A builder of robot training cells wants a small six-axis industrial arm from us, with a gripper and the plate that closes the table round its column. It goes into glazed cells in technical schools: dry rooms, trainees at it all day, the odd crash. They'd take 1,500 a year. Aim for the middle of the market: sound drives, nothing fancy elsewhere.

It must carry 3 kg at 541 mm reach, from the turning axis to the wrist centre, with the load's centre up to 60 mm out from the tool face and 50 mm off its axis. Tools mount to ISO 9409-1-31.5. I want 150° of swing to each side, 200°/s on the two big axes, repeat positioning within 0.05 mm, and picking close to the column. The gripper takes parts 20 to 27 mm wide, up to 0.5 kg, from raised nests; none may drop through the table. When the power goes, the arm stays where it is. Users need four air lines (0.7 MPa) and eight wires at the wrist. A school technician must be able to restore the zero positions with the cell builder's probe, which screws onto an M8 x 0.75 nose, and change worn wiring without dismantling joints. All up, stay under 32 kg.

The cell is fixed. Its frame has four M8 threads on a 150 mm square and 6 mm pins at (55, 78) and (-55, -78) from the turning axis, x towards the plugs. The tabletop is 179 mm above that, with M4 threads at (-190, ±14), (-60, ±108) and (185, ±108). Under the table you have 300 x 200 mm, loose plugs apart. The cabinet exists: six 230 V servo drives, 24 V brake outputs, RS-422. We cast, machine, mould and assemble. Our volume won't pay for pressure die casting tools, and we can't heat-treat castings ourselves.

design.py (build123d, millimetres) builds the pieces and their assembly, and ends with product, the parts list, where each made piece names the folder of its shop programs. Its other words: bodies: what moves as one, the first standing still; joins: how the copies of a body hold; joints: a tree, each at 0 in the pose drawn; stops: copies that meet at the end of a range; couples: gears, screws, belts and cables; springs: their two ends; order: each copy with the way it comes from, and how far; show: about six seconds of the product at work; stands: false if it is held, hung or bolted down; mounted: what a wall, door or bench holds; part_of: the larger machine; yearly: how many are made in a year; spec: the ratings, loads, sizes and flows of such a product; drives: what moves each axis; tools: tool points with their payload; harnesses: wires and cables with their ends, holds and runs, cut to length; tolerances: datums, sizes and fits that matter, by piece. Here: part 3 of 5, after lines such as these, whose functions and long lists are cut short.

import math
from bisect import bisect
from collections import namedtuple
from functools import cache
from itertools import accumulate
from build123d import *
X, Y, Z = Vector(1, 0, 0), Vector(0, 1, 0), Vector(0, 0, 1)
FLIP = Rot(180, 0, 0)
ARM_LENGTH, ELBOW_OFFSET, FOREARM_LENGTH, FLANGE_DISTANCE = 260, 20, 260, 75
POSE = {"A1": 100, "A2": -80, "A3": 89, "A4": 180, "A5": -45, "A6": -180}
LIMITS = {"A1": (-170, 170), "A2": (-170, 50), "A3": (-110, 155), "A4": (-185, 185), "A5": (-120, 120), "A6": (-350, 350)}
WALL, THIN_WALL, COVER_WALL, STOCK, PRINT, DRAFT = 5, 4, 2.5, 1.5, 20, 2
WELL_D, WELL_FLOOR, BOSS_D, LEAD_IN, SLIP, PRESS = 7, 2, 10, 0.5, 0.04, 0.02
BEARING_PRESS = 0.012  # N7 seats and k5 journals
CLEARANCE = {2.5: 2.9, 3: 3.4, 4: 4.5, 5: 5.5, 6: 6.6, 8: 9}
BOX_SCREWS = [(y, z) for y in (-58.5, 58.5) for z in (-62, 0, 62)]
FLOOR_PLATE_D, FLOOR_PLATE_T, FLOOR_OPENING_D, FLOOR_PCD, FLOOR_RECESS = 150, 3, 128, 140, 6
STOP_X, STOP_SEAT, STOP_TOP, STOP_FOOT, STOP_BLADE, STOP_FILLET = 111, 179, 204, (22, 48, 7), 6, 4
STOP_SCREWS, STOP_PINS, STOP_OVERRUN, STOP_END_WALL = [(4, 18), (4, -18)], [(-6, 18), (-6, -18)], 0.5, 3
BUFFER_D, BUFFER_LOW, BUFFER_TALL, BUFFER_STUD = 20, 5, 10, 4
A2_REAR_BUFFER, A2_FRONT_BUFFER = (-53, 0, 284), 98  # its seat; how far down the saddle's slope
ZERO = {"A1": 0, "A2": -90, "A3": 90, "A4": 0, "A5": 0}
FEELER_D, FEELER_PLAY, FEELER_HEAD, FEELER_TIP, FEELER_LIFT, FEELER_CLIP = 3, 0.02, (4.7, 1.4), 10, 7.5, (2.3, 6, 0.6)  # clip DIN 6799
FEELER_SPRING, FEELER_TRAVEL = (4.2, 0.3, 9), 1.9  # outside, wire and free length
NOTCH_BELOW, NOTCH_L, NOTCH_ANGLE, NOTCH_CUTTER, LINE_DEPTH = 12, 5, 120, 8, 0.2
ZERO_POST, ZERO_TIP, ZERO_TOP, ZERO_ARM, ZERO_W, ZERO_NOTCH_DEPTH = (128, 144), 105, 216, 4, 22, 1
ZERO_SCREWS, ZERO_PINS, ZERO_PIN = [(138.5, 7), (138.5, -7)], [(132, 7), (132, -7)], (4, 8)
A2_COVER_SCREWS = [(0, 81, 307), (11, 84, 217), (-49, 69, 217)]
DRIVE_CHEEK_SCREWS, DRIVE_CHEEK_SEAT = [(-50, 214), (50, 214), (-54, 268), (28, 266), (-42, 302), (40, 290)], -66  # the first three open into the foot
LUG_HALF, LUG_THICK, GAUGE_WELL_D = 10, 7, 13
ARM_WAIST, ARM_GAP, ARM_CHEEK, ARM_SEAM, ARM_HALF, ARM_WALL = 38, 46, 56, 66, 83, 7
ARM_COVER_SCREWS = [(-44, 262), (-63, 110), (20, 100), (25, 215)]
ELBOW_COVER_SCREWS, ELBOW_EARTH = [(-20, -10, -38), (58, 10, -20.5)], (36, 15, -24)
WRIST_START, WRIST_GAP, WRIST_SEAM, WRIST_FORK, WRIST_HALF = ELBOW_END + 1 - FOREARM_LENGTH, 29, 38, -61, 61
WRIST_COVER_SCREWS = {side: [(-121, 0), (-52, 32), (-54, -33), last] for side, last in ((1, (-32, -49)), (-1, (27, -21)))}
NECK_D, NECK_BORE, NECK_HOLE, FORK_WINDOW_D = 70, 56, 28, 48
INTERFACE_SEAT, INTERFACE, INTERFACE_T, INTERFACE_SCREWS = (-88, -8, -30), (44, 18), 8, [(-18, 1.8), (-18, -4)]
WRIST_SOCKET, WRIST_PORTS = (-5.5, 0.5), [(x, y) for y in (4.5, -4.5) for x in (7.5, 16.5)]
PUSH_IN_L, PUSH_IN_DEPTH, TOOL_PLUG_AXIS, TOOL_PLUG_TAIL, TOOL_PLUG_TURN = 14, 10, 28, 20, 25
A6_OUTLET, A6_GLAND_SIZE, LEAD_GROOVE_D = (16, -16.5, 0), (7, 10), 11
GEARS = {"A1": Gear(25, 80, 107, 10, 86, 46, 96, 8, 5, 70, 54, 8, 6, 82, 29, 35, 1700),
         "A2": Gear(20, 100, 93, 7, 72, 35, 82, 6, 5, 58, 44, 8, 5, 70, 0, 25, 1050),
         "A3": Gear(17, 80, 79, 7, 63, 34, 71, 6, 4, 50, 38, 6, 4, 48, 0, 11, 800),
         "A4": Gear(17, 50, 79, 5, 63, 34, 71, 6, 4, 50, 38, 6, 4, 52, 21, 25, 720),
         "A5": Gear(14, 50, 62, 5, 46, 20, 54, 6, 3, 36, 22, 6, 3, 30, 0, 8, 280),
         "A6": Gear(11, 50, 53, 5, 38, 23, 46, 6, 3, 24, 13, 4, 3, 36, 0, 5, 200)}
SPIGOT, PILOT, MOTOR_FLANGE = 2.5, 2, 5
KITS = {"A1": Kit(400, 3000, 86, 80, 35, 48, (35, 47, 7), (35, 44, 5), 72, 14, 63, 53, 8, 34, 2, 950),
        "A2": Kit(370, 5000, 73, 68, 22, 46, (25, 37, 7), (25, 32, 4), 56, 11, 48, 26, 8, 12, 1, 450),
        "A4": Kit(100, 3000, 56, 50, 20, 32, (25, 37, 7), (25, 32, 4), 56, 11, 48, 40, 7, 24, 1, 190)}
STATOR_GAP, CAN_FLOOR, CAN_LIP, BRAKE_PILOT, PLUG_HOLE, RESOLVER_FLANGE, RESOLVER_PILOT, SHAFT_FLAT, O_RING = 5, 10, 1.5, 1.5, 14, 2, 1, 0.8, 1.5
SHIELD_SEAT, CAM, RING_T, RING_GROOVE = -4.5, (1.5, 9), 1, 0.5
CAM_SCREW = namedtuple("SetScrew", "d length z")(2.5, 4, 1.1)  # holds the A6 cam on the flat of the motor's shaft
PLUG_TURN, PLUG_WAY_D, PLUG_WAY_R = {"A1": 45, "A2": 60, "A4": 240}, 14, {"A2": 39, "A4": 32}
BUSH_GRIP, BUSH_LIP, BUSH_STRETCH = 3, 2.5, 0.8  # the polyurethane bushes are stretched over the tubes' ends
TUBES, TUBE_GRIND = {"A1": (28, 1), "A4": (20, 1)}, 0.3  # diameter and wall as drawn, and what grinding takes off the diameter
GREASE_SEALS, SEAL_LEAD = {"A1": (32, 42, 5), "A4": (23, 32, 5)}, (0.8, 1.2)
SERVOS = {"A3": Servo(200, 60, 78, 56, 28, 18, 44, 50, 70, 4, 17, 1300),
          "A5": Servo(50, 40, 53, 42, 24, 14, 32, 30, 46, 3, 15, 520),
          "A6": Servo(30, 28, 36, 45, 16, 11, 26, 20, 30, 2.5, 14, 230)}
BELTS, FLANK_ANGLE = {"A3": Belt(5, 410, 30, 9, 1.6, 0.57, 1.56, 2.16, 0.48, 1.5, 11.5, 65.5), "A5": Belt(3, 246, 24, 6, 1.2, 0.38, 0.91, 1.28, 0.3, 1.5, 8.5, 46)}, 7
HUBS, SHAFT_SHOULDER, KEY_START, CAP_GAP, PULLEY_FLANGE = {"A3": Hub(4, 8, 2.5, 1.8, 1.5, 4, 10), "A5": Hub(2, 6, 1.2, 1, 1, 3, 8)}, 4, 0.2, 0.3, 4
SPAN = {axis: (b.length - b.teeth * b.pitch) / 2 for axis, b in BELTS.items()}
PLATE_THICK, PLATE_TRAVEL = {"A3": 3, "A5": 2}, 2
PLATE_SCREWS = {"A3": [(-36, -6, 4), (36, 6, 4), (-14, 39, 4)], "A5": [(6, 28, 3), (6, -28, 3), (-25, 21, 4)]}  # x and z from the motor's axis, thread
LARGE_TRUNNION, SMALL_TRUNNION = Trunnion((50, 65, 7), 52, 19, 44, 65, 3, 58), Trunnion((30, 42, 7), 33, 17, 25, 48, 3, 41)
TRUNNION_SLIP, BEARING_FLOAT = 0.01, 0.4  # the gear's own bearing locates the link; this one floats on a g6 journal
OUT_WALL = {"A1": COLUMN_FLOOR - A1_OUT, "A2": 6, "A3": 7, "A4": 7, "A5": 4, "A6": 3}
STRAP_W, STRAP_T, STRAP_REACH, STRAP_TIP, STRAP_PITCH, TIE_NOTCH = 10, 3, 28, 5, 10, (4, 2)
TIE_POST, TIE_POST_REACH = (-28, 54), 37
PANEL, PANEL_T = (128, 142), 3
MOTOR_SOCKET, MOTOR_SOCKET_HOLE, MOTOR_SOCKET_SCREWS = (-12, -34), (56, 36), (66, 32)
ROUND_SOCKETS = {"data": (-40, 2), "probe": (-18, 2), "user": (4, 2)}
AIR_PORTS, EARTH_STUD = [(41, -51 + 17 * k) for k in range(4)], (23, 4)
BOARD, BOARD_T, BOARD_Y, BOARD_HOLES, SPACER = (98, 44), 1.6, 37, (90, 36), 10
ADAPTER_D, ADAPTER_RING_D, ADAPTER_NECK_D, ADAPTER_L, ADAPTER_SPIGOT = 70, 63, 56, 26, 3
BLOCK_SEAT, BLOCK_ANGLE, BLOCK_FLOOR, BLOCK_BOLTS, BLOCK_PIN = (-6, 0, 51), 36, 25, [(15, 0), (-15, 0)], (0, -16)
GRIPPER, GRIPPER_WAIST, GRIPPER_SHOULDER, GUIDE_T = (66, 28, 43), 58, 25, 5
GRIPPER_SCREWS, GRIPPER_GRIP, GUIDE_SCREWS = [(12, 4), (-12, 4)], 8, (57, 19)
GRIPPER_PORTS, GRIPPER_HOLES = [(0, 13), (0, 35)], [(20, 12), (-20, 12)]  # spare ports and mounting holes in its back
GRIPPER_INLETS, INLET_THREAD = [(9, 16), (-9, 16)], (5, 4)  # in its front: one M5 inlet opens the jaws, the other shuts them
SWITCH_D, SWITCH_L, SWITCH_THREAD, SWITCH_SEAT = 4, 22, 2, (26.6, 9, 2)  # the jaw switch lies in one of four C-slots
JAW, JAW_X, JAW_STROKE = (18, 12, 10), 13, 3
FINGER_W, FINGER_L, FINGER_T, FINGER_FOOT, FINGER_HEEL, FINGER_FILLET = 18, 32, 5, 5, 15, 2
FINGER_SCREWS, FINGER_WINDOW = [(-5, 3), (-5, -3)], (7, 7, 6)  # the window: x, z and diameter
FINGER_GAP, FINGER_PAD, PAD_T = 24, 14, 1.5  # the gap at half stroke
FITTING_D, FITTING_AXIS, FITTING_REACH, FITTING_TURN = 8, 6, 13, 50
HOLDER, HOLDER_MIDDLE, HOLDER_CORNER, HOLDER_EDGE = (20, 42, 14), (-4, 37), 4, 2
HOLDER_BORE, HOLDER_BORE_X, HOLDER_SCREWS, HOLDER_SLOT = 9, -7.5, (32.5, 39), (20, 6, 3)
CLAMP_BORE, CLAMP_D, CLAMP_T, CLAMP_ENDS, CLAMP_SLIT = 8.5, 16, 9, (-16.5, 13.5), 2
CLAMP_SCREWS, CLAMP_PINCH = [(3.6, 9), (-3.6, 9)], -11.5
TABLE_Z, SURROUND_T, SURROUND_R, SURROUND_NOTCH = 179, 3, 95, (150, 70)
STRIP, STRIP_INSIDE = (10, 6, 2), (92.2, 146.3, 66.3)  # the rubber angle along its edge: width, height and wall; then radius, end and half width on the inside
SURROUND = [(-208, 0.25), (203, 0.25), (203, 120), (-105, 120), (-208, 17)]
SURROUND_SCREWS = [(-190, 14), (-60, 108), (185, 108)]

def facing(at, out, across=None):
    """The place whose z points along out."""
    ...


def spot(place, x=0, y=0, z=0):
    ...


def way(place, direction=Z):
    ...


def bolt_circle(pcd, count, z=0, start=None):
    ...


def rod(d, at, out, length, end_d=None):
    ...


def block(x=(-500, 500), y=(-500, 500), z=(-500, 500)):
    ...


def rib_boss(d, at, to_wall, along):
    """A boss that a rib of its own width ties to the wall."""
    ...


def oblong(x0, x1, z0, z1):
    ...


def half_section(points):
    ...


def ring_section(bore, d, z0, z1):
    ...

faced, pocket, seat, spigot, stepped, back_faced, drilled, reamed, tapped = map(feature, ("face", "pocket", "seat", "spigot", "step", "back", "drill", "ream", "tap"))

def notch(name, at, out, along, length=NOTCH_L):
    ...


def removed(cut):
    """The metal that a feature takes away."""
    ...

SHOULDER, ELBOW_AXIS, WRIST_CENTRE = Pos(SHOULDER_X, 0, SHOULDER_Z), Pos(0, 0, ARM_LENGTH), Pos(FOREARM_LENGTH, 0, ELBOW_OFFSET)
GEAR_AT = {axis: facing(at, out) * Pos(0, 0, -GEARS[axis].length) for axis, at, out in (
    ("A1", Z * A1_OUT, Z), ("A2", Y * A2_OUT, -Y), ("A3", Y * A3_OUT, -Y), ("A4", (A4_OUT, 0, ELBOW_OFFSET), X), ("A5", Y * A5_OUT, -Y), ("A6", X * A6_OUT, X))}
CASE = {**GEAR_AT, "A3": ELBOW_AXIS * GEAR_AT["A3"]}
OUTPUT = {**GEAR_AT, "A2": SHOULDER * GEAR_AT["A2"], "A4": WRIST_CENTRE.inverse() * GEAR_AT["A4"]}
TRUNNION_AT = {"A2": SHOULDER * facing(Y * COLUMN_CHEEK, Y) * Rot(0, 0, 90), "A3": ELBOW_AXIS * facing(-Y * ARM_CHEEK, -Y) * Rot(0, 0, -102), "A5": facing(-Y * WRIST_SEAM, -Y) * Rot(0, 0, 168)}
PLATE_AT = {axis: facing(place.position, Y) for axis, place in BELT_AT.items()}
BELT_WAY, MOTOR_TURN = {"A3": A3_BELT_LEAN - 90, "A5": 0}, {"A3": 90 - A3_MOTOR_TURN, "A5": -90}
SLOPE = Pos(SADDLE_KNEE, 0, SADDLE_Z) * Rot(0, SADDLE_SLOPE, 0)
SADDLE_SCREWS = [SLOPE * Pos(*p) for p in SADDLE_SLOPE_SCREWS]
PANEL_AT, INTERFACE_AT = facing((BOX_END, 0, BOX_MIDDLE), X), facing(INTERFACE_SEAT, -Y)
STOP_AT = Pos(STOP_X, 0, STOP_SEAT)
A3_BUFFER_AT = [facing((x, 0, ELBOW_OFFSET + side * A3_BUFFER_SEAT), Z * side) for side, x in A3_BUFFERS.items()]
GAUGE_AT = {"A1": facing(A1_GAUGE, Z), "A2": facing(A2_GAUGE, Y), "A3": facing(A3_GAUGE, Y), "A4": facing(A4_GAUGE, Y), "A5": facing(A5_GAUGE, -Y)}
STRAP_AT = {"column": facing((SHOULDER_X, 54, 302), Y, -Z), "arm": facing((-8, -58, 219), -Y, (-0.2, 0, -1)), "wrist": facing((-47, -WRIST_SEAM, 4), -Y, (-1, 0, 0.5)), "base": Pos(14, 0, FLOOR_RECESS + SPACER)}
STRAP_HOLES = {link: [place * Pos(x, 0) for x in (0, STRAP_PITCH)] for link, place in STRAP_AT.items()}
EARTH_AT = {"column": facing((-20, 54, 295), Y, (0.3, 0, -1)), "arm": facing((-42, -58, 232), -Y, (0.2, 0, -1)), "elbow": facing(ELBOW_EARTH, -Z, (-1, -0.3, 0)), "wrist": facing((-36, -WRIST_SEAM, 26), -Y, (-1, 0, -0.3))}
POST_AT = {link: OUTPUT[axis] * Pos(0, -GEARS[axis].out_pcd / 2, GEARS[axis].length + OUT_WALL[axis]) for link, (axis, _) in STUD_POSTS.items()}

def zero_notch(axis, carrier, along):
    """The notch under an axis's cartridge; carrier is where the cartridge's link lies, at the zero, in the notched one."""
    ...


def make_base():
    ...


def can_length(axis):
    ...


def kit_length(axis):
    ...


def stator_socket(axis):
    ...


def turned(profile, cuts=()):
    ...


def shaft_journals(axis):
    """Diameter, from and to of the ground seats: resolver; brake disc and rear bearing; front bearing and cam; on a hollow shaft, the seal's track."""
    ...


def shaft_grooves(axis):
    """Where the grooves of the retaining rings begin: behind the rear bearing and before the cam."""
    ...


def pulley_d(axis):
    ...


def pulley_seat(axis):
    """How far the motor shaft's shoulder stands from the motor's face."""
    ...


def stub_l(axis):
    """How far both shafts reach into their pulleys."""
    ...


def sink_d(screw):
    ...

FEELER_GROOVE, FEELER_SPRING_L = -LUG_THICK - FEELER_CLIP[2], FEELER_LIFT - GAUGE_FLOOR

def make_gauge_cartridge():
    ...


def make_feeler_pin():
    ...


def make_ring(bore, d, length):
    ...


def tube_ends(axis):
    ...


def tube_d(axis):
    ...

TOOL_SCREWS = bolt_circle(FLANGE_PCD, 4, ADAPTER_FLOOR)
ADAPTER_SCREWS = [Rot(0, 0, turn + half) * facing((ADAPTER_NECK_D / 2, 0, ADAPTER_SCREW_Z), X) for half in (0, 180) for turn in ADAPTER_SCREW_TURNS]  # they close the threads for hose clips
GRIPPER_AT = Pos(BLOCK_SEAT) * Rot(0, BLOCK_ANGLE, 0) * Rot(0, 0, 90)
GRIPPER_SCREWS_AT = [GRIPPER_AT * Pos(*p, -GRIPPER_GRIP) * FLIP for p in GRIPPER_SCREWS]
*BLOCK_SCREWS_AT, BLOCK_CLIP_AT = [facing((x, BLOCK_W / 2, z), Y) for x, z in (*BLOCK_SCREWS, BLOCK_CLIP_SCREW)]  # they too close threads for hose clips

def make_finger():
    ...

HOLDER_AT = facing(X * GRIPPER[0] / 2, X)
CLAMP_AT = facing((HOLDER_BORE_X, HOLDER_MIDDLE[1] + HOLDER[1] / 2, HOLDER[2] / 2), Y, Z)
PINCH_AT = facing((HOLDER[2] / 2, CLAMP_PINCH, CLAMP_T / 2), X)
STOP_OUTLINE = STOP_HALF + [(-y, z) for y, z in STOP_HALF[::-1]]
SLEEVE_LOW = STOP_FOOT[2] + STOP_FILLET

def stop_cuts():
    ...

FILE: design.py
def make_stop_block(holes=True):
    with BuildPart() as stop:
        with BuildSketch(Plane.YZ) as side:
            Polygon(*STOP_OUTLINE, align=None)
            fillet(side.vertices().sort_by_distance((0, STOP_FOOT[2], 0))[:2], STOP_FILLET)
        extrude(amount=STOP_FOOT[0] / 2, both=True)
        if holes:
            add([removed(cut) for cut in stop_cuts()], mode=Mode.SUBTRACT)
    return stop.part


ZERO_OUTLINE = [(ZERO_POST[1], STOP_SEAT), (ZERO_POST[1], ZERO_TOP), (ZERO_TIP, ZERO_TOP), (ZERO_TIP, ZERO_TOP - ZERO_ARM), (ZERO_POST[0], ZERO_TOP - ZERO_ARM), (ZERO_POST[0], STOP_SEAT)]


def zero_block_cuts():
    high = ZERO_TOP - STOP_SEAT + 0.2
    return [*(drilled("screws", (*p, ZERO_TOP), Z, CLEARANCE[4], high, True) for p in ZERO_SCREWS), *(reamed("dowels", (*p, STOP_SEAT), -Z, ZERO_PIN[0], ZERO_PIN[1] / 2 + 1) for p in ZERO_PINS),
            zero_notch("A1", Rot(0, 0, 180 - ZERO["A1"]), X)]


def make_zero_block(holes=True):
    with BuildPart() as datum:
        with BuildSketch(Plane.XZ) as side:
            Polygon(*ZERO_OUTLINE, align=None)
            fillet(side.vertices().sort_by_distance((*ZERO_OUTLINE[-2], 0))[0], STOP_FILLET)
        extrude(amount=ZERO_W / 2, both=True)
        if holes:
            add([removed(cut) for cut in zero_block_cuts()], mode=Mode.SUBTRACT)
    return datum.part


def sleeve_section():
    """Outline and hole of the A1 buffer. Its flanks lie flat on the column's lug; it is stretched over the blade."""
    lean, long, thick = math.radians(180 - LIMITS["A1"][1] - STOP_OVERRUN), STOP_FOOT[0] / 2, STOP_BLADE / 2 - 0.1
    flank = [(x, round((STOP_X + x) * math.tan(lean) - LUG_HALF / math.cos(lean), 1)) for x in (long + STOP_END_WALL, -long - STOP_END_WALL)]
    return flank + [(x, -y) for x, y in flank[::-1]], oblong(-long, long, -thick, thick)


def make_stop_buffer():
    outline, hole = sleeve_section()
    with BuildPart() as sleeve:
        with BuildSketch():
            Polygon(*outline, align=None)
            Polygon(*hole, align=None, mode=Mode.SUBTRACT)
        extrude(amount=STOP_TOP - STOP_SEAT - SLEEVE_LOW)
    return sleeve.part


# ======== Sheet pieces

def make_finger_pad():
    with BuildPart() as rubber:
        with BuildSketch():
            RectangleRounded(FINGER_W, FINGER_PAD, 1)
        extrude(amount=PAD_T)
    return rubber.part


def make_motor_plate(axis):
    m = SERVOS[axis]
    with BuildPart() as plate:
        with BuildSketch() as outline:
            Rectangle(m.square, m.square, rotation=MOTOR_TURN[axis])
            Circle(m.corner_d / 2 + 1, mode=Mode.INTERSECT)
            for x, z, size in PLATE_SCREWS[axis]:
                with Locations((0.9 * x, -0.9 * z)):
                    SlotCenterToCenter(0.2 * math.hypot(x, z), size + 7, rotation=math.degrees(math.atan2(-z, x)))
            Circle(m.pilot_d / 2 + 0.1, mode=Mode.SUBTRACT)
            with PolarLocations(m.pcd / 2, 4, MOTOR_TURN[axis] + 45):
                Circle(CLEARANCE[m.screw] / 2, mode=Mode.SUBTRACT)
            for x, z, size in PLATE_SCREWS[axis]:
                with Locations((x, -z)):
                    SlotCenterToCenter(PLATE_TRAVEL, CLEARANCE[size], rotation=BELT_WAY[axis], mode=Mode.SUBTRACT)
        extrude(amount=PLATE_THICK[axis])
    return plate.part


BOARD_SCREWS = [(x * BOARD_HOLES[0] / 2, BOARD_Y + y * BOARD_HOLES[1] / 2) for x in (1, -1) for y in (1, -1)]
SOCKET_SCREWS = [(MOTOR_SOCKET[0] + x * MOTOR_SOCKET_SCREWS[0] / 2, MOTOR_SOCKET[1] + y * MOTOR_SOCKET_SCREWS[1] / 2) for x in (1, -1) for y in (1, -1)]


def panel_cuts():
    threads = [*((p, 12) for p in [*ROUND_SOCKETS.values(), *AIR_PORTS]), *((p, 3) for p in BOARD_SCREWS + SOCKET_SCREWS), (EARTH_STUD, 4)]
    return [tapped("threads", (*p, PANEL_T), Z, size, PANEL_T + 0.2, True) for p, size in threads]


def make_connector_plate(tapped_holes=True):
    with BuildPart() as plate:
        with BuildSketch():
            RectangleRounded(*PANEL, 4)
            with Locations(MOTOR_SOCKET):
                RectangleRounded(*MOTOR_SOCKET_HOLE, 3, mode=Mode.SUBTRACT)
            with Locations(*BOX_SCREWS):
                Circle(CLEARANCE[4] / 2, mode=Mode.SUBTRACT)
        extrude(amount=PANEL_T)
        if tapped_holes:
            add([removed(cut) for cut in panel_cuts()], mode=Mode.SUBTRACT)
    return plate.part


def floor_plate_cuts():
    return [tapped("spacer threads", (spot(p).X, 0, FLOOR_PLATE_T), Z, 3, FLOOR_PLATE_T + 0.2, True) for p in STRAP_HOLES["base"]]


def make_floor_plate(tapped_holes=True):
    with BuildPart() as plate:
        with BuildSketch():
            Circle(FLOOR_PLATE_D / 2)
            with Locations(*bolt_circle(FLOOR_PCD, 5)):
                Circle(CLEARANCE[3] / 2, mode=Mode.SUBTRACT)
        extrude(amount=FLOOR_PLATE_T)
        if tapped_holes:
            add([removed(cut) for cut in floor_plate_cuts()], mode=Mode.SUBTRACT)
    return plate.part


def make_cable_strap():
    with BuildPart() as strap:
        with BuildSketch():
            with Locations((STRAP_REACH / 2, 0)):
                RectangleRounded(STRAP_REACH + 2 * STRAP_TIP, STRAP_W, 2)
            with Locations((0, 0), (STRAP_PITCH, 0)):
                Circle(CLEARANCE[3] / 2, mode=Mode.SUBTRACT)
            with Locations((STRAP_REACH, STRAP_W / 2), (STRAP_REACH, -STRAP_W / 2)):
                Rectangle(TIE_NOTCH[0], 2 * TIE_NOTCH[1], mode=Mode.SUBTRACT)
        extrude(amount=STRAP_T)
    return strap.part


SINK_D = sink_d(4)


def make_surround(side, sunk=True):
    with BuildPart() as half:
        with BuildSketch():
            Polygon(*[(x, side * y) for x, y in SURROUND[::side]], align=None)
            Circle(SURROUND_R, mode=Mode.SUBTRACT)
            Rectangle(SURROUND_NOTCH[0], 2 * SURROUND_NOTCH[1], align=(Align.MIN, Align.CENTER), mode=Mode.SUBTRACT)
        extrude(amount=SURROUND_T)
        if sunk:
            with Locations(*[(x, side * y, SURROUND_T) for x, y in SURROUND_SCREWS]):
                CounterSinkHole(CLEARANCE[4] / 2, SINK_D / 2, counter_sink_angle=90)
    return half.part


def make_surround_strip(side):
    """A rubber angle: it lies on the plate, and its lip hangs in the gap round the base."""
    (wide, high, wall), (radius, long, half) = STRIP, STRIP_INSIDE
    with BuildPart() as strip:
        for out, low, height in ((wide, 0, wall), (wall, wall - high, high - wall)):
            with BuildSketch(Plane.XY.offset(low)):
                for by, mode in ((out, Mode.ADD), (0, Mode.SUBTRACT)):
                    Circle(radius + by, mode=mode)
                    Rectangle(long + by, 2 * (half + by), align=(Align.MIN, Align.CENTER), mode=mode)
            extrude(amount=height)
        add(block(y=(-500 * side, 0.25 * side)), mode=Mode.SUBTRACT)
    return strip.part


def make_resolver_board():
    with BuildPart() as board:
        with BuildSketch():
            Rectangle(*BOARD)
            with GridLocations(*BOARD_HOLES, 2, 2):
                Circle(1.6, mode=Mode.SUBTRACT)
        extrude(amount=BOARD_T)
    return board.part



def cup_d(axis):
    return round(GEARS[axis].size * 2.54)


def race_z(axis):
    """Where the output flange, which is the crossed roller bearing's inner ring, begins."""
    return round(0.64 * GEARS[axis].length)


def cup_floor(axis):
    return race_z(axis) - 1.5


def hub_d(axis):
    return GEARS[axis].shaft + 6

def race(axis, play):
    """The roller track between a gear's case and its output, from the rear."""
    g, z = GEARS[axis], race_z(axis)
    middle = (z + g.length - 3) / 2
    return [(g.out_d + play, middle - 1.5), (g.out_d + 3 + play, middle), (g.out_d + play, middle + 1.5)]


def make_gear_case(axis):
    g, room = GEARS[axis], cup_d(axis) + 4
    shelf = race_z(axis) - (1 if room < g.out_d else 0)
    rear = [(cup_d(axis) + 0.2, 1), (hub_d(axis) + 0.06, 1), (hub_d(axis) + 0.06, -SPIGOT)] if axis in BELTS else [(cup_d(axis) + 0.2, -SPIGOT)]  # open, it lifts off its motor's cam
    with BuildPart() as case:
        revolve(half_section([(g.spigot_d - SLIP, -SPIGOT, 0.3), (g.spigot_d - SLIP, 0), (g.flange_d, 0, 0.3), (g.flange_d, g.flange_t, 0.3), (g.body_d - SLIP, g.flange_t), (g.body_d - SLIP, g.length - 3, LEAD_IN),
                              (g.out_d + 0.04, g.length - 3), *race(axis, 0.04)[::-1], (g.out_d + 0.04, shelf), (room, shelf), (room, 9), (cup_d(axis) + 0.2, 9), *rear]), Axis.Z)
        if axis == "A6":
            for side, d, z in ((-1, g.body_d, g.length - 3), (1, g.flange_d, g.flange_t)):  # for the flange's line, and for the adapter's
                add(removed(notch("zero line", (0, side * (d / 2 - LINE_DEPTH), z - NOTCH_L / 2), Y * side, Z)), mode=Mode.SUBTRACT)
        with Locations(*bolt_circle(g.pcd, g.count)):
            Hole(CLEARANCE[g.screw] / 2)
    return case.part


def make_flexspline(axis):
    g, z, cup, floor = GEARS[axis], race_z(axis), cup_d(axis), cup_floor(axis)
    bore = tube_d(axis) - PRESS if axis in TUBES else 0
    with BuildPart() as output:
        revolve(half_section([(cup - 1, 2), (cup, 2), (cup, z - 0.5), (g.out_d - SLIP, z - 0.5), *race(axis, -SLIP), (g.out_d - SLIP, g.length, LEAD_IN), (bore, g.length), (bore, floor), (cup - 1, floor)]), Axis.Z)
        if axis in GREASE_SEALS:
            _, d, width = GREASE_SEALS[axis]
            revolve(half_section([(d, floor - width - LEAD_IN, LEAD_IN), (d + 5, floor - width - LEAD_IN), (d + 5, floor), (d, floor)]), Axis.Z)
        with Locations(*bolt_circle(g.out_pcd, g.out_count, g.length, 0)):
            Hole(g.out_screw / 2, g.length - z)
    return output.part


def d_hole(d, z0, z1, play, flat_from=None):
    """A bore with the flat that drives it."""
    return rod(d + play, Z * z0, Z, z1 - z0) - block(x=(d / 2 - SHAFT_FLAT + max(play, 0), 50), z=(z0 - 1 if flat_from is None else flat_from, z1 + 1))


def make_key(axis):
    """It lies as in its pulley."""
    h = HUBS[axis]
    with BuildPart() as key:
        with BuildSketch(Plane.YZ.offset(GEARS[axis].shaft / 2 - h.in_shaft)), Locations((0, KEY_START + h.key_l / 2)):
            SlotOverall(h.key_l, h.key, rotation=90)
        extrude(amount=h.key)
    return key.part


def keyed_end(axis, collar):
    """A shaft's end with its keyseat and tapped hole; the shoulder lies at z = 0, on a collar of that length."""
    d, top, h = GEARS[axis].shaft, stub_l(axis), HUBS[axis]
    floor = top + 1 - h.screw_l
    return turned([(0, -collar), (d + SHAFT_SHOULDER, -collar), (d + SHAFT_SHOULDER, 0), (d - TRUNNION_SLIP, 0), (d - TRUNNION_SLIP, top, 0.3), (h.screw, top), (h.screw, floor), (0, floor)]) - make_key(axis)


def gear_pulley_at(axis):
    return Pos(0, 0, spot(GEAR_AT[axis]).Y - BELTS[axis].low) * FLIP


def make_wave_generator(axis):
    g, cam, (back, front) = GEARS[axis], cup_d(axis) - 1.1, CAM
    collar = [(hub_d(axis), 1.1), (hub_d(axis) + 3, 1.1), (hub_d(axis) + 3, back + 1)] if axis in BELTS else [(hub_d(axis), back + 1)]
    hub = [(0, back), (g.shaft + 3, back), (g.shaft + 3, back + 1)] if axis in KITS else [(0, -SPIGOT), (hub_d(axis), -SPIGOT), *collar]
    with BuildPart() as generator:
        revolve(half_section([*hub, (cam, back + 1), (cam, front), (0, front)]), Axis.Z)
        if axis in BELTS:
            add(gear_pulley_at(axis) * keyed_end(axis, SPIGOT))
        else:
            add(d_hole(g.shaft, -SPIGOT, front, 0, back + 1), mode=Mode.SUBTRACT)
        if axis == "A6":
            add(rod(CAM_SCREW.d, Z * CAM_SCREW.z, X, hub_d(axis)), mode=Mode.SUBTRACT)
    return generator.part


def socket_mouth(place, wide, high, deep):
    return place * block((-wide / 2, wide / 2), (-high / 2, high / 2), (-deep, 1))


def make_stator(axis):
    k = KITS[axis]
    with BuildPart() as stator:
        revolve(ring_section(k.rotor_d + 1, k.stator_d - SLIP, -STATOR_GAP - k.stator_l, -STATOR_GAP), Axis.Z)
        add(socket_mouth(stator_socket(axis), 7.2, 7.2, 6.5), mode=Mode.SUBTRACT)
    return stator.part


def make_rotor(axis):
    k = KITS[axis]
    with BuildPart() as magnets:
        revolve(ring_section(GEARS[axis].shaft + 2 + SLIP, k.rotor_d, 2 - STATOR_GAP - k.stator_l, -STATOR_GAP), Axis.Z)
        chamfer(magnets.edges().filter_by(GeomType.CIRCLE), LEAD_IN)
    return magnets.part


def brake_socket(axis):
    return facing((KITS[axis].brake_d / 2, 0, -can_length(axis) - KITS[axis].brake_l / 2), X)


def resolver_socket(axis):
    return facing((KITS[axis].brake_d / 2 - 2, 0, 3 - kit_length(axis)), X)


def make_brake(axis):
    k, top, bore = KITS[axis], -can_length(axis), GEARS[axis].shaft + 2
    with BuildPart() as brake:
        revolve(ring_section(bore, k.brake_d - 0.5, top - k.brake_l, top), Axis.Z)
        revolve(ring_section(k.bearing[1] - 4, k.bearing[1] - SLIP, top, top + BRAKE_PILOT), Axis.Z)
        revolve(ring_section(0, k.brake_pcd - 10, top - k.brake_l, top - k.brake_l + RESOLVER_PILOT + 0.2), Axis.Z, mode=Mode.SUBTRACT)
        revolve(ring_section(0, k.brake_pcd - 6, top - 4.6, top - 1.4), Axis.Z, mode=Mode.SUBTRACT)
        with Locations(*bolt_circle(k.brake_pcd, 3, top)):
            Hole(CLEARANCE[3] / 2)
        add(socket_mouth(brake_socket(axis), 6, 4.7, 5), mode=Mode.SUBTRACT)
    return brake.part


def make_brake_disc(axis):
    top = -can_length(axis) - 1.5
    with BuildPart() as disc:
        add(rod(KITS[axis].brake_pcd - 7, Z * top, -Z, 3))
        add(d_hole(GEARS[axis].shaft, top - 4, top + 1, SLIP), mode=Mode.SUBTRACT)
    return disc.part


def make_resolver(axis):
    k, end, bore = KITS[axis], -kit_length(axis), KITS[axis].tail_d + 8
    top = end + k.resolver_l
    with BuildPart() as resolver:
        revolve(half_section([(bore, end), (k.resolver_d, end), (k.resolver_d, top - RESOLVER_FLANGE), (k.brake_d - 0.5, top - RESOLVER_FLANGE), (k.brake_d - 0.5, top),
                              (k.brake_pcd - 10 - PRESS, top), (k.brake_pcd - 10 - PRESS, top + RESOLVER_PILOT), (k.brake_pcd - 14, top + RESOLVER_PILOT), (k.brake_pcd - 14, top), (bore, top)]), Axis.Z)
        if not GEARS[axis].bore:
            add(rod(bore, Z * end, Z, 1))  # a closed back keeps the harness off the rotor
        add(block((k.resolver_d / 2 - 2, k.brake_d / 2 - 2), (-6.5, 6.5), (end, top)))
        add(socket_mouth(resolver_socket(axis), 10.3, 4.4, 3.5), mode=Mode.SUBTRACT)
        with Locations(*bolt_circle(k.brake_pcd, 3, top)):
            Hole(CLEARANCE[3] / 2)
    return resolver.part


def make_resolver_rotor(axis):
    _, end, shoulder = shaft_journals(axis)[0]
    with BuildPart() as rotor:
        revolve(ring_section(KITS[axis].tail_d, KITS[axis].tail_d + 7, end, shoulder), Axis.Z)
    return rotor.part


def servo_sockets(axis):
    """The mouths of a servo motor's power and resolver sockets."""
    m = SERVOS[axis]
    return [facing((m.square / 2 + 3, 0, z - m.stator_l), X) for z in (14, 5)]


A6_GLAND = facing((-A6_OUTLET[1], 0, A6_OUTLET[0] - spot(CASE["A6"], z=-MOTOR_FLANGE - PILOT).X), -Z)  # it clamps the motor's leads


def servo_section(axis, z):
    m = SERVOS[axis]
    with BuildSketch(Plane.XY.offset(z), mode=Mode.PRIVATE) as section:
        Rectangle(m.square, m.square)
        Circle(m.corner_d / 2, mode=Mode.INTERSECT)
    return section.sketch


def make_servo_stator(axis):
    m, (power, signal) = SERVOS[axis], servo_sockets(axis)
    with BuildPart() as stator:
        extrude(servo_section(axis, -m.stator_l), m.stator_l)
        add(rod(m.pilot_d - SLIP, Z * 0, Z, PILOT))
        if axis in BELTS:
            add(block((0, m.square / 2 + 3), (-6.5, 6.5), (1 - m.stator_l, 19 - m.stator_l)))
            add([socket_mouth(power, 10.2, 7.2, 6.5), socket_mouth(signal, 10.3, 4.4, 3.5)], mode=Mode.SUBTRACT)
        else:
            add(rib_boss(A6_GLAND_SIZE[0], spot(A6_GLAND), X * -4, Z * A6_GLAND_SIZE[1]))
        add(rod(m.square / 2 + 1, Z * -8, -Z, m.stator_l - 14), mode=Mode.SUBTRACT)
        Hole(GEARS[axis].shaft / 2 + 0.02)
        if axis in BELTS:
            add(rod(GEARS[axis].shaft + SHAFT_SHOULDER + SLIP, Z * PILOT, -Z, PILOT + 1), mode=Mode.SUBTRACT)
        with Locations(*bolt_circle(m.pcd, 4)):
            Hole(m.screw / 2, 8)
    return stator.part


def make_servo_rotor(axis):
    m, d = SERVOS[axis], GEARS[axis].shaft
    with BuildPart() as rotor:
        add(rod(d - PRESS, Z * 0, -Z, m.stator_l + m.brake_l + m.resolver_l - 4))
        if axis in BELTS:
            add(Pos(0, 0, pulley_seat(axis)) * keyed_end(axis, pulley_seat(axis)))
        else:
            add(rod(d - PRESS, Z * 0, Z, m.shaft_l) - block(x=(d / 2 - SHAFT_FLAT, 50), z=(4, 50)))
        add(rod(m.square / 2, Z * -8.1, -Z, m.stator_l - 14.2))  # magnets
        add(rod(0.7 * m.square, Z * (-m.stator_l - 0.5), -Z, 3))  # brake disc
        add(rod(m.resolver_d / 2, Z * (-m.stator_l - m.brake_l - 1), -Z, m.resolver_l - 5))  # resolver rotor
    return rotor.part


def make_servo_brake(axis):
    m = SERVOS[axis]
    with BuildPart() as brake:
        extrude(servo_section(axis, -m.stator_l - m.brake_l), m.brake_l)
        with Locations((0, 0, -m.stator_l)):
            CounterBoreHole(GEARS[axis].shaft / 2 + 0.5, 0.35 * m.square + 0.5, 4)
    return brake.part


def make_servo_resolver(axis):
    m = SERVOS[axis]
    top = -m.stator_l - m.brake_l
    return turned([(0, top - m.resolver_l), (m.resolver_d, top - m.resolver_l, 2), (m.resolver_d, top), (m.resolver_d / 2 + 1, top), (m.resolver_d / 2 + 1, top - m.resolver_l + 2), (0, top - m.resolver_l + 2)])


def make_belt(axis):
    b, d = BELTS[axis], pulley_d(axis)
    with BuildPart() as belt:
        with BuildSketch():
            SlotCenterToCenter(SPAN[axis], d + 2 * b.back)
            SlotCenterToCenter(SPAN[axis], d + 0.04, mode=Mode.SUBTRACT)
            with GridLocations(b.pitch, d, int(SPAN[axis] - d) // b.pitch, 2):
                Ellipse(0.9 * b.root_r, 0.9 * b.back)  # teeth on the free spans only
        extrude(amount=b.width / 2, both=True)
    return belt.part


def make_bearing_ring(size, outer):
    bore, d, width = size
    track = (bore + d) / 2 + (0.03 if outer else -0.03)
    rim = d if outer else bore
    return turned([(rim, 0, 0.3), (track, 0), (track, width / 2 - 1.5), (track + (d - bore) / 4, width / 2), (track, width / 2 + 1.5), (track, width), (rim, width, 0.3)])


def make_shaft_seal(bore, d, width):
    """Its lip points to the grease, at z = 0."""
    return turned([(bore, 1), (bore + 2, 0.5), (bore + 3, width - 1.5), (d - 3, width - 1.5), (d - 3, 0), (d, 0, LEAD_IN), (d, width, 0.3), (bore + 1, width), (bore + 1, 3), (bore, 2)])


def make_o_ring(axis):
    with BuildPart() as ring:
        Torus((GEARS[axis].spigot_d + O_RING) / 2, O_RING / 2)
    return ring.part


def make_stud_buffer(height):
    return turned([(0, -BUFFER_STUD), (4, -BUFFER_STUD, LEAD_IN), (4, 0), (BUFFER_D, 0), (BUFFER_D, height, 1), (0, height)])


def make_blanking_plug():
    d = FORK_WINDOW_D
    barbs = [p for z in (-THIN_WALL, -2) for p in ((d - 0.4, z), (d + 1, z + 1.4), (d - 0.4, z + 1.4))]
    return turned([(0, 0), (d - 4, 0), (d - 4, -THIN_WALL), *barbs, (d - 0.4, 0), (d + 4, 0), (d + 4, 1, LEAD_IN), (0, 1)])


def make_tube_bush(axis):
    """It caps the tube's end, which lies at z = 0, with a round lip."""
    (d, wall), grip = TUBES[axis], tube_d(axis) - BUSH_STRETCH
    mouth = d - 2 * wall - 0.2
    with BuildPart() as bush:
        revolve(half_section([(grip, -BUSH_GRIP), (d + 4, -BUSH_GRIP), (d + 4, BUSH_LIP, LEAD_IN), (mouth, BUSH_LIP), (mouth, 0), (grip, 0)]), Axis.Z)
        fillet(bush.edges().filter_by(GeomType.CIRCLE).group_by(Axis.Z)[-1].sort_by(SortBy.RADIUS)[0], BUSH_LIP - 0.2)
    return bush.part


def make_motor_socket():
    wide, high = MOTOR_SOCKET_HOLE
    with BuildPart() as socket:
        with BuildSketch():
            RectangleRounded(wide + 18, high + 10, 4)
            with GridLocations(*MOTOR_SOCKET_SCREWS, 2, 2):
                Circle(CLEARANCE[3] / 2, mode=Mode.SUBTRACT)
        extrude(amount=4)
        with BuildSketch(Plane.XY.offset(-10)):
            RectangleRounded(wide - 1, high - 1, 3)
        extrude(amount=32)
        with BuildSketch(Plane.XY.offset(22)):
            RectangleRounded(wide - 6, high - 6, 2)
        extrude(amount=-10, mode=Mode.SUBTRACT)
        with Locations((0, 0, 12)), GridLocations(8, 4.5, 6, 6):
            Hole(1.2, 8)
    return socket.part


def make_bulkhead(bore, passage=0):
    """An M12 panel socket, or a push-in union, with its thread toward -z."""
    with BuildPart() as socket:
        with BuildSketch():
            RegularPolygon(7, 6, major_radius=False)
        extrude(amount=4)
        revolve(half_section([(0, -10), (12, -10, 1), (12, 13, LEAD_IN), (bore, 13), (bore, 5), (0, 5)]), Axis.Z)
        if passage:
            Hole(passage / 2)
    return socket.part


TOOL_PLUG_OUTLET = Rot(0, 0, TOOL_PLUG_TURN) * facing((0, -TOOL_PLUG_TAIL, TOOL_PLUG_AXIS), -Y)


def make_tool_plug():
    """An angled M12 plug, as it sits on its socket."""
    with BuildPart() as plug:
        revolve(half_section([(0, 5), (7.9, 5, 0.3), (7.9, 13), (12, 13), (12, 6), (14.5, 6, LEAD_IN), (14.5, 17, LEAD_IN), (10, 17), (10, 18), (12, 18), (12, TOOL_PLUG_AXIS + 6, 1), (0, TOOL_PLUG_AXIS + 6)]), Axis.Z)
        add(rod(7, spot(TOOL_PLUG_OUTLET), -way(TOOL_PLUG_OUTLET), TOOL_PLUG_TAIL, 10))
    return plug.part


def make_push_in(tube):
    """A straight push-in fitting; its thread points to -z."""
    (d, length), floor = INLET_THREAD, PUSH_IN_L - PUSH_IN_DEPTH
    return turned([(tube - 1, LEAD_IN - length), (d, LEAD_IN - length, LEAD_IN), (d, 0), (FITTING_D, 0), (FITTING_D, PUSH_IN_L - 2.5, LEAD_IN), (tube + 1.5, PUSH_IN_L - 2.5), (tube + 1.5, PUSH_IN_L - 1),
                   (FITTING_D - 0.5, PUSH_IN_L - 1), (FITTING_D - 0.5, PUSH_IN_L), (tube, PUSH_IN_L), (tube, floor), (tube - 1, floor)])


def make_air_stopper():
    return turned([(0, -PUSH_IN_DEPTH), (4 + PRESS, -PUSH_IN_DEPTH, LEAD_IN), (4 + PRESS, 2), (5.5, 2), (5.5, 5, LEAD_IN), (0, 5)])


def jaw_section(play):
    """The T that guides a jaw, across the stroke."""
    _, wide, high = JAW
    half = [(wide / 2 + 2 + play, -high - play), (wide / 2 + 2 + play, 4 - high + play), (wide / 2 + play, 4 - high + play), (wide / 2 + play, 0)]
    return Face(Wire.make_polygon([(0, y, z) for y, z in half] + [(0, -y, z) for y, z in half[::-1]]))


INLETS_AT = [facing((x, GRIPPER[1] / 2, z), Y) * Rot(0, 0, FITTING_TURN) for x, z in GRIPPER_INLETS]
SPARE_PORTS_AT = [facing((x, -GRIPPER[1] / 2, z), -Y) for x, z in GRIPPER_PORTS]
GUIDE_SCREWS_AT = [Pos(x * GUIDE_SCREWS[0] / 2, y * GUIDE_SCREWS[1] / 2, GRIPPER[2]) for x in (1, -1) for y in (1, -1)]
FITTING_MOUTH = facing((FITTING_REACH, 0, FITTING_AXIS), X)


def make_air_elbow():
    """A swivel elbow: the hollow screw turns inside the body."""
    d, length = INLET_THREAD
    with BuildPart() as elbow:
        revolve(half_section([(0, LEAD_IN - length), (d, LEAD_IN - length, LEAD_IN), (d, 0), (FITTING_D + 1, 0), (FITTING_D + 1, FITTING_AXIS + 5, 1), (0, FITTING_AXIS + 5)]), Axis.Z)
        add(rod(FITTING_D - 0.5, spot(FITTING_MOUTH), -X, FITTING_REACH))
        add([rod(2.5, spot(FITTING_MOUTH), -X, FITTING_REACH), rod(3, Z * -length, Z, length + FITTING_AXIS + 1.5)], mode=Mode.SUBTRACT)
        with BuildSketch(Plane.XY.offset(FITTING_AXIS + 5)):
            RegularPolygon(1.5, 6, major_radius=False)
        extrude(amount=-2, mode=Mode.SUBTRACT)
    return elbow.part


def jaw_ways():
    start = JAW_X - JAW[0] / 2 - JAW_STROKE
    return [Solid.extrude(Pos(side * start, 0, GRIPPER[2] + GUIDE_T + 1) * jaw_section(SLIP), X * side * (JAW[0] + 2 * JAW_STROKE)) for side in (1, -1)]


def make_gripper():
    (long, wide, high), (slot_x, slot_y, _) = GRIPPER, SWITCH_SEAT
    half = [(GRIPPER_WAIST / 2, 0), (GRIPPER_WAIST / 2, GRIPPER_SHOULDER), (long / 2, GRIPPER_SHOULDER + (long - GRIPPER_WAIST) / 2), (long / 2, high)]
    with BuildPart() as body:
        with BuildSketch(Plane.XZ):
            Polygon(*half, *[(-x, z) for x, z in half[::-1]], align=None)
        extrude(amount=wide / 2, both=True)
        chamfer([edge for edge in body.edges() if abs(edge.center().Y) > 1 and abs(edge.center().X) > 1], 2)
        with BuildSketch():
            with GridLocations(2 * slot_x, 2 * slot_y, 2, 2):
                Circle(SWITCH_D / 2)
            with GridLocations(GRIPPER_WAIST, 2 * slot_y, 2, 2):
                Rectangle(SWITCH_D, 2.6)
        extrude(amount=GRIPPER_SHOULDER - 1, mode=Mode.SUBTRACT)
        add(jaw_ways(), mode=Mode.SUBTRACT)
        with Locations(*[Pos(*p) * FLIP for p in GRIPPER_SCREWS]):
            Hole(2, 10)
        with Locations(*GUIDE_SCREWS_AT, *[HOLDER_AT * Pos(0, y) for y in HOLDER_SCREWS]):
            Hole(1.5, 6.5)
        with Locations(*[facing((x, -wide / 2, z), -Y) for x, z in GRIPPER_HOLES]):
            CounterBoreHole(CLEARANCE[3] / 2, 3, 3)
        with Locations(*INLETS_AT, *SPARE_PORTS_AT):
            CounterBoreHole(1.25, INLET_THREAD[0] / 2, INLET_THREAD[1] + 1, 6)  # they end at the cylinder
    return body.part


def make_guide_plate():
    """The hardened plate under the gripper's body, on which its jaws run."""
    with BuildPart() as plate:
        with Locations((0, 0, GRIPPER[2])):
            Box(*GRIPPER[:2], GUIDE_T, align=(Align.CENTER, Align.CENTER, Align.MIN))
        chamfer(plate.edges().filter_by(Axis.Z), 2)
        add(jaw_ways(), mode=Mode.SUBTRACT)
        with Locations(*[p * Pos(0, 0, GUIDE_T) for p in GUIDE_SCREWS_AT]):
            CounterSinkHole(CLEARANCE[3] / 2, sink_d(3) / 2, counter_sink_angle=90)
    return plate.part


def make_jaw():
    with BuildPart() as jaw:
        extrude(jaw_section(0), JAW[0] / 2, both=True)
        with Locations(*FINGER_SCREWS):
            Hole(1.5, 7)
    return jaw.part


SWITCH_SCREW_AT = facing((SWITCH_D / 2 + 0.15, 0, SWITCH_L - 4), X)


def make_jaw_switch():
    """Its rib stands in the C-slot's mouth; its set screw bears on the slot's floor and jams it there."""
    with BuildPart() as switch:
        Cylinder(SWITCH_D / 2, SWITCH_L, align=(Align.CENTER, Align.CENTER, Align.MIN))
        Box(SWITCH_D / 2 + 0.4, 2.4, SWITCH_L, align=(Align.MIN, Align.CENTER, Align.MIN))
        with Locations(SWITCH_SCREW_AT):
            Hole(SWITCH_THREAD / 2)
    return switch.part


CAP_HEAD, KEY = {2: 3.8, 2.5: 4.5, 3: 5.5, 4: 7, 5: 8.5, 6: 10, 8: 13, 10: 16}, {2.5: 2, 3: 2.5, 4: 3, 5: 4, 6: 5, 8: 6, 10: 8}
NUT_HEIGHT = 3.2  # ISO 4032 M4
WASHERS, TOOTHED_WASHER = {3: (3.2, 7, 0.5), 4: (4.3, 9, 0.8), 5: (5.3, 10, 1), 6: (6.4, 12, 1.6)}, (4.3, 8, 0.5)  # ISO 7089, 300 HV; DIN 6798 A
A6_WASHERS = {"gear": (3.2, 6, 0.4), "motor": (2.7, 5.5, 0.4)}  # DIN 6798 A


@cache
def make_screw(standard, d, length):
    head = {"ISO4762": [(d, 0), (CAP_HEAD[d], 0), (CAP_HEAD[d], d, d / 10), (0, d)], "ISO4026": [(d, 0), (0, 0)], "ISO10642": [(d, -0.62 * d), (2.24 * d, 0), (0, 0)],
            "ISO7380": [(d, 0), (1.9 * d, 0), (1.9 * d, 0.1 * d), (1.5 * d, 0.38 * d), (0.9 * d, 0.55 * d), (0, 0.55 * d)]}[standard]
    with BuildPart() as screw:
        revolve(half_section([(0, -length), (d, -length, 0.12 * d), *head]), Axis.Z)
        with BuildSketch(Plane.XY.offset(head[-1][1])):
            RegularPolygon((KEY[d] if standard == "ISO4762" else d / 2 + 0.5 * (standard != "ISO4026")) / 2, 6, major_radius=False)
        extrude(amount=-0.4 * d, mode=Mode.SUBTRACT)
    return screw.part


def make_dowel(d, length):
    return turned([(0, 0), (d, 0, LEAD_IN), (d, length, LEAD_IN), (0, length)])


def make_pull_dowel(d, length):
    """Ground to m6."""
    return turned([(0, 0), (d + BEARING_PRESS, 0, LEAD_IN), (d + BEARING_PRESS, length, 0.3), (3, length), (3, length / 2), (0, length / 2)])


def make_nut():
    with BuildPart() as nut:
        with BuildSketch():
            RegularPolygon(3.5, 6, major_radius=False)
            Circle(2, mode=Mode.SUBTRACT)
        extrude(amount=NUT_HEIGHT)
    return nut.part


def make_spacer(d=3):
    with BuildPart() as spacer:
        with BuildSketch():
            RegularPolygon(CAP_HEAD[d] / 2, 6, major_radius=False)
        extrude(amount=SPACER)
        add(rod(d, Z * 0, -Z, PANEL_T))
        with Locations((0, 0, SPACER)):
            Hole(d / 2, 7)
    return spacer.part


def make_open_ring(groove, d, thick, gap=2):
    with BuildPart() as ring:
        with BuildSketch():
            Circle(d / 2)
            Circle(groove / 2, mode=Mode.SUBTRACT)
            Rectangle(d, gap, align=(Align.MIN, Align.CENTER), mode=Mode.SUBTRACT)
        extrude(amount=thick)
    return ring.part



BASE = Location()
COLUMN = Rot(0, 0, 180 - POSE["A1"])
ARM = COLUMN * SHOULDER * Rot(0, POSE["A2"] + 90, 0)
ELBOW = ARM * ELBOW_AXIS * Rot(0, POSE["A3"] - 90, 0)
WRIST = ELBOW * WRIST_CENTRE * Rot(180 - POSE["A4"], 0, 0)
HAND = WRIST * Rot(0, -POSE["A5"], 0)
FLANGE = HAND * Rot(-POSE["A6"], 0, 0)
FLANGE_FACE = FLANGE * Pos(FLANGE_DISTANCE, 0, 0) * Rot(0, 90, 0)
TOOL = FLANGE_FACE * Rot(0, 0, 180)  # with A6 at zero, the hose guide is on the side where the hose leaves the forearm
ANGLE_BLOCK = TOOL * Pos(0, 0, ADAPTER_L)
GRIP = ANGLE_BLOCK * GRIPPER_AT
LINKS = [BASE, COLUMN, ARM, ELBOW, WRIST, HAND, FLANGE]

GEAR = {axis: link * CASE[axis] for axis, link in zip(GEARS, (BASE, ARM, ARM, ELBOW, WRIST, HAND))}
OUT = {axis: link * OUTPUT[axis] for axis, link in zip(GEARS, (COLUMN, COLUMN, ELBOW, WRIST, HAND, FLANGE))}
KIT = {axis: GEAR[axis] * Rot(0, 0, turn) for axis, turn in PLUG_TURN.items()}
PLATE = {"A3": ARM * PLATE_AT["A3"], "A5": WRIST * PLATE_AT["A5"]}
SERVO = {**{axis: PLATE[axis] * Rot(0, 0, MOTOR_TURN[axis]) for axis in BELTS}, "A6": GEAR["A6"] * Pos(0, 0, -MOTOR_FLANGE - PILOT) * Rot(0, 0, 180)}
PULLEYS = {axis: [SERVO[axis] * Pos(0, 0, pulley_seat(axis)), GEAR[axis] * gear_pulley_at(axis)] for axis in BELTS}
BELT = {axis: PLATE[axis] * Rot(0, 0, BELT_WAY[axis]) * Pos(SPAN[axis] / 2, 0, pulley_seat(axis) + (b.rim + b.pulley_l) / 2) for axis, b in BELTS.items()}
GREASE_SEAL = {axis: OUT[axis] * Pos(0, 0, cup_floor(axis) - size[2]) for axis, size in GREASE_SEALS.items()}
TRUNNIONS = {"A2": LARGE_TRUNNION, "A3": LARGE_TRUNNION, "A5": SMALL_TRUNNION}
TRUNNION = {axis: link * TRUNNION_AT[axis] for axis, link in zip(TRUNNIONS, (COLUMN, ARM, WRIST))}
SUPPORT = {axis: TRUNNION[axis] * Pos(0, 0, -t.length) for axis, t in TRUNNIONS.items()}
ROTOR_BEARING = {axis: KIT[axis] * Pos(0, 0, BRAKE_PILOT - can_length(axis)) for axis in KITS}
FRONT_BEARING = {axis: KIT[axis] * Pos(0, 0, CAM[0] - k.front_bearing[2]) for axis, k in KITS.items()}
GAUGE = {axis: link * GAUGE_AT[axis] for axis, link in zip(GAUGE_AT, (COLUMN, COLUMN, ARM, ELBOW, WRIST))}
LINK = {"base": BASE, "column": COLUMN, "arm": ARM, "elbow": ELBOW, "wrist": WRIST}
STRAP, EARTH, POST = ({link: LINK[link.lower()] * place for link, place in places.items()} for places in (STRAP_AT, EARTH_AT, POST_AT))
LOW_BUFFERS, TALL_BUFFER = [COLUMN * Pos(A2_REAR_BUFFER), *(ELBOW * p for p in A3_BUFFER_AT)], COLUMN * SLOPE * Pos(A2_FRONT_BUFFER, 0)
FACE = PANEL_AT * Pos(0, 0, PANEL_T)
BOARD_AT = PANEL_AT * Pos(0, BOARD_Y, -SPACER) * Rot(0, 180, 0)
PORTS = WRIST * INTERFACE_AT
TOOL_SOCKET = PORTS * Pos(*WRIST_SOCKET, INTERFACE_T)
LINE_FITTINGS, TOOL_FITTINGS = [PORTS * Pos(*p) * FLIP for p in WRIST_PORTS], [PORTS * Pos(*p, INTERFACE_T) for p in WRIST_PORTS]
HOSE_GUIDE = GRIP * HOLDER_AT
HOSE_CLAMP = HOSE_GUIDE * CLAMP_AT
JAWS = [GRIP * Rot(0, 0, turn) * Pos(JAW_X, 0, GRIPPER[2] + GUIDE_T + 1) for turn in (0, 180)]

# Screws: standard, thread, length and places. Class 12.9 on the gears and 8.8 elsewhere; all but the cover and earth screws take a medium threadlocker
SCREWS = {}
WASHED = ["A1", "A2", "A3", "A4", "A5"]  # output screws that bear on a casting have washers
OUTPUT_SEATS = {axis: [OUT[axis] * p for p in bolt_circle(g.out_pcd, g.out_count, g.length + OUT_WALL[axis], 0)] for axis, g in GEARS.items()}
for axis, g in GEARS.items():
    flange_screw, output_screw = {"A1": (25, 20), "A2": (25, 16), "A3": (16, 16), "A4": (20, 16), "A5": (12, 10), "A6": (16, 8)}[axis]
    SCREWS[f"{axis} gear screw"] = ("ISO4762", g.screw, flange_screw, [GEAR[axis] * p * (FLIP if axis in BELTS else Pos(0, 0, g.flange_t)) for p in bolt_circle(g.pcd, g.count)])
    SCREWS[f"{axis} output screw"] = ("ISO4762", g.out_screw, output_screw, [p * Pos(0, 0, WASHERS[g.out_screw][2] if axis in WASHED else 0) for p in OUTPUT_SEATS[axis]])
for axis, k in KITS.items():
    SCREWS[f"{axis} brake screw"] = ("ISO4762", 3, 20 if axis == "A1" else 18, [KIT[axis] * p * FLIP for p in bolt_circle(k.brake_pcd, 3, k.resolver_l - RESOLVER_FLANGE - kit_length(axis))])
for axis, t in TRUNNIONS.items():
    SCREWS[f"{axis} trunnion screw"] = ("ISO4762", 3, 10, [TRUNNION[axis] * p for p in bolt_circle(t.pcd, 4, t.flange_t, 0)])
for axis, m in SERVOS.items():
    SCREWS[f"{axis} motor screw"] = ("ISO4762", m.screw, {"A3": 10, "A5": 8, "A6": 6}[axis], [SERVO[axis] * p for p in bolt_circle(m.pcd, 4, PLATE_THICK.get(axis, PILOT - 0.2))])
for axis, b in BELTS.items():
    SCREWS[f"{axis} pulley screw"] = ("ISO10642", HUBS[axis].screw, HUBS[axis].screw_l, [p * Pos(0, 0, b.pulley_l + HUBS[axis].cap_t) for p in PULLEYS[axis]])
A6_SEATS = {use: SCREWS[f"A6 {use} screw"][3] for use in A6_WASHERS}
for use, standard in (("gear", "ISO4762"), ("motor", "ISO7380")):  # on serrated washers, since they carry the wrist body's earth
    SCREWS[f"A6 {use} screw"] = (standard, *SCREWS[f"A6 {use} screw"][1:3], [p * Pos(0, 0, A6_WASHERS[use][2]) for p in A6_SEATS[use]])
SCREWS["A6 set screw"] = ("ISO4026", CAM_SCREW.d, CAM_SCREW.length, [GEAR["A6"] * facing((SHAFT_FLAT - GEARS["A6"].shaft / 2 - CAM_SCREW.length, 0, CAM_SCREW.z), -X)])
for name, axis, size, length in (("A3 plate screw", "A3", 4, 16), ("A5 plate screw", "A5", 3, 12), ("A5 tension screw", "A5", 4, 20)):
    SCREWS[name] = ("ISO4762", size, length, [PLATE[axis] * Pos(x, -z, PLATE_THICK[axis]) for x, z, d in PLATE_SCREWS[axis] if d == size])
for name, link, side, seats in (("A2 cover screw", COLUMN, 1, A2_COVER_SCREWS),
                                *((name, ARM, side, [(x, ARM_SEAM, z) for x, z in ARM_COVER_SCREWS]) for name, side in (("A3 cover screw", 1), ("Arm cover screw", -1))),
                                *((name, WRIST, side, [(x, WRIST_SEAM, z) for x, z in WRIST_COVER_SCREWS[side]]) for name, side in (("A5 cover screw", 1), ("Wrist cover screw", -1)))):
    SCREWS[name] = ("ISO7380", 3, 6, [link * facing((x, side * (y + WELL_FLOOR), z), Y * side) for x, y, z in seats])

SCREWS.update({
    "A1 cover screw": ("ISO7380", 3, 6, [COLUMN * p * Pos(0, 0, COVER_WALL) for p in SADDLE_SCREWS]),
    "Cheek screw": ("ISO4762", 6, 18, [COLUMN * facing((x, DRIVE_CHEEK_SEAT, z), -Y) for x, z in DRIVE_CHEEK_SCREWS]),
    "Post screw": ("ISO7380", 3, 10, [ARM * facing((TIE_POST[0], -ARM_WAIST, TIE_POST[1]), -Y)]),
    "Stop screw": ("ISO7380", 6, 20, [STOP_AT * Pos(*p, STOP_FOOT[2]) for p in STOP_SCREWS]),  # the column's lug passes over their low heads
    "Zero block screw": ("ISO4762", 4, 45, [Pos(*p, ZERO_TOP) for p in ZERO_SCREWS]),
    "Elbow cover screw": ("ISO7380", 3, 6, [ELBOW * facing(p, -Z) * Pos(0, 0, WELL_FLOOR) for p in ELBOW_COVER_SCREWS]),
    "Block screw": ("ISO7380", 3, 4, [ANGLE_BLOCK * p for p in BLOCK_SCREWS_AT]),
    "Clip screw": ("ISO7380", 4, 6, [ANGLE_BLOCK * BLOCK_CLIP_AT]),
    "Floor screw": ("ISO7380", 3, 8, [p * FLIP for p in bolt_circle(FLOOR_PCD, 5, FLOOR_RECESS - FLOOR_PLATE_T)]),
    "Bracket screw": ("ISO7380", 3, 8, [LINK[link] * p * Pos(0, 0, STRAP_T) for link, holes in STRAP_HOLES.items() for p in holes]),
    "Bonding screw": ("ISO7380", 4, 6, [p * Pos(0, 0, TOOTHED_WASHER[2]) for p in EARTH.values()]),
    "Adapter screw": ("ISO7380", 3, 4, [TOOL * p for p in ADAPTER_SCREWS]),
    "Panel screw": ("ISO7380", 4, 10, [FACE * Pos(*p) for p in BOX_SCREWS]),
    "Socket screw": ("ISO4762", 3, 8, [FACE * Pos(*p, 4) for p in SOCKET_SCREWS]),
    "Board screw": ("ISO7380", 3, 6, [PANEL_AT * Pos(*p, -SPACER - BOARD_T) * FLIP for p in BOARD_SCREWS]),
    "Earth screw": ("ISO4762", 4, 16, [PANEL_AT * Pos(*EARTH_STUD) * FLIP]),
    "Interface screw": ("ISO4762", 3, 16, [PORTS * Pos(*p, INTERFACE_T) for p in INTERFACE_SCREWS]),
    "Tool screw": ("ISO4762", 5, 20, [TOOL * p for p in TOOL_SCREWS]),
    "Block bolt": ("ISO4762", 5, 35, [ANGLE_BLOCK * Pos(*p, BLOCK_FLOOR) for p in BLOCK_BOLTS]),
    "Gripper screw": ("ISO4762", 4, 16, [ANGLE_BLOCK * p for p in GRIPPER_SCREWS_AT]),
    "Guide plate screw": ("ISO10642", 3, 10, [GRIP * p * Pos(0, 0, GUIDE_T) for p in GUIDE_SCREWS_AT]),
    "Port plug": ("ISO4026", INLET_THREAD[0], 5, [GRIP * p for p in SPARE_PORTS_AT]),
    "Hose guide screw": ("ISO4762", 3, 16, [HOSE_GUIDE * Pos(0, y, HOLDER[2] - HOLDER_SLOT[2]) for y in HOLDER_SCREWS]),
    "Switch screw": ("ISO4026", SWITCH_THREAD, SWITCH_D, [GRIP * Pos(SWITCH_SEAT) * SWITCH_SCREW_AT]),
    "Clamp screw": ("ISO4762", 3, 16, [HOSE_CLAMP * Pos(*p, CLAMP_T) for p in CLAMP_SCREWS]),
    "Pinch screw": ("ISO4762", 3, 12, [HOSE_CLAMP * PINCH_AT]),
    "Finger screw": ("ISO4762", 3, 10, [jaw * Pos(*p, FINGER_FOOT) for jaw in JAWS for p in FINGER_SCREWS]),
    "Surround screw": ("ISO10642", 4, 8, [Pos(x, side * y, TABLE_Z + SURROUND_T) for side in (1, -1) for x, y in SURROUND_SCREWS])})


def washers(axis):
    washer = make_ring(*WASHERS[GEARS[axis].out_screw])
    return [place * washer for place in OUTPUT_SEATS[axis]]


def shaft_rings(axis):
    ring = make_open_ring(GEARS[axis].shaft - 2 * RING_GROOVE, GEARS[axis].shaft + 3, RING_T)
    return [KIT[axis] * Pos(0, 0, z) * ring for z in shaft_grooves(axis)]


def tube_bushes(axis):
    bush, (rear, front) = make_tube_bush(axis), tube_ends(axis)
    return [KIT[axis] * place * bush for place in (Pos(0, 0, rear) * FLIP, Pos(0, 0, front))]


def on_pulleys(axis, piece, z=0):
    return [place * Pos(0, 0, z) * piece for place in PULLEYS[axis]]


def screws(name):
    return [place * make_screw(*SCREWS[name][:3]) for place in SCREWS[name][3]]


if __name__ == "__main__":
    gauge, strap, rubber = make_gauge_cartridge(), make_cable_strap(), make_finger_pad()
    feeler, feeler_clip, feeler_spring = make_feeler_pin(), make_open_ring(*FEELER_CLIP), make_ring(FEELER_SPRING[0] - 2 * FEELER_SPRING[1], FEELER_SPRING[0], FEELER_SPRING_L)
    air_union, spacer, jaw, finger = make_bulkhead(4, 2.5), make_spacer(), make_jaw(), make_finger()
    assembly = Compound(children=[
        BASE * make_base(),  # Base-1
        Pos(0, 0, FLOOR_RECESS - FLOOR_PLATE_T) * make_floor_plate(),  # Floor plate-1
        STOP_AT * make_stop_block(),  # Stop block-1
        STOP_AT * Pos(0, 0, SLEEVE_LOW) * make_stop_buffer(),  # Stop buffer-1
        *[STOP_AT * Pos(*p, -6) * make_pull_dowel(5, 12) for p in STOP_PINS],  # Stop dowel
        BASE * make_zero_block(),  # Zero block-1
        *[Pos(*p, STOP_SEAT - ZERO_PIN[1] / 2) * make_dowel(*ZERO_PIN) for p in ZERO_PINS],  # Zero block dowel
        *screws("Zero block screw"),  # Zero block screw
        PANEL_AT * make_connector_plate(),  # Connector plate-1
        FACE * Pos(*MOTOR_SOCKET) * make_motor_socket(),  # Motor socket-1
        FACE * Pos(*ROUND_SOCKETS["data"]) * make_bulkhead(8),  # Data socket-1
        FACE * Pos(*ROUND_SOCKETS["probe"]) * make_bulkhead(8),  # Probe socket-1
        FACE * Pos(*ROUND_SOCKETS["user"]) * make_bulkhead(8),  # User socket-1
        *[FACE * Pos(*p) * air_union for p in AIR_PORTS],  # Air union
        *[FACE * Pos(*EARTH_STUD, k * NUT_HEIGHT) * make_nut() for k in (0, 1)],  # Earth nut
        *[place * spacer for place in (*(PANEL_AT * Pos(*p) * FLIP for p in BOARD_SCREWS), *(p * Pos(0, 0, -SPACER) for p in STRAP_HOLES["base"]))],  # Spacer
        BOARD_AT * make_resolver_board(),  # Resolver board-1
        *screws("Floor screw"),  # Floor screw
        *screws("Bracket screw"),  # Bracket screw
        *screws("Stop screw"),  # Stop screw
        *screws("Panel screw"),  # Panel screw
        *screws("Socket screw"),  # Socket screw
        *screws("Board screw"),  # Board screw
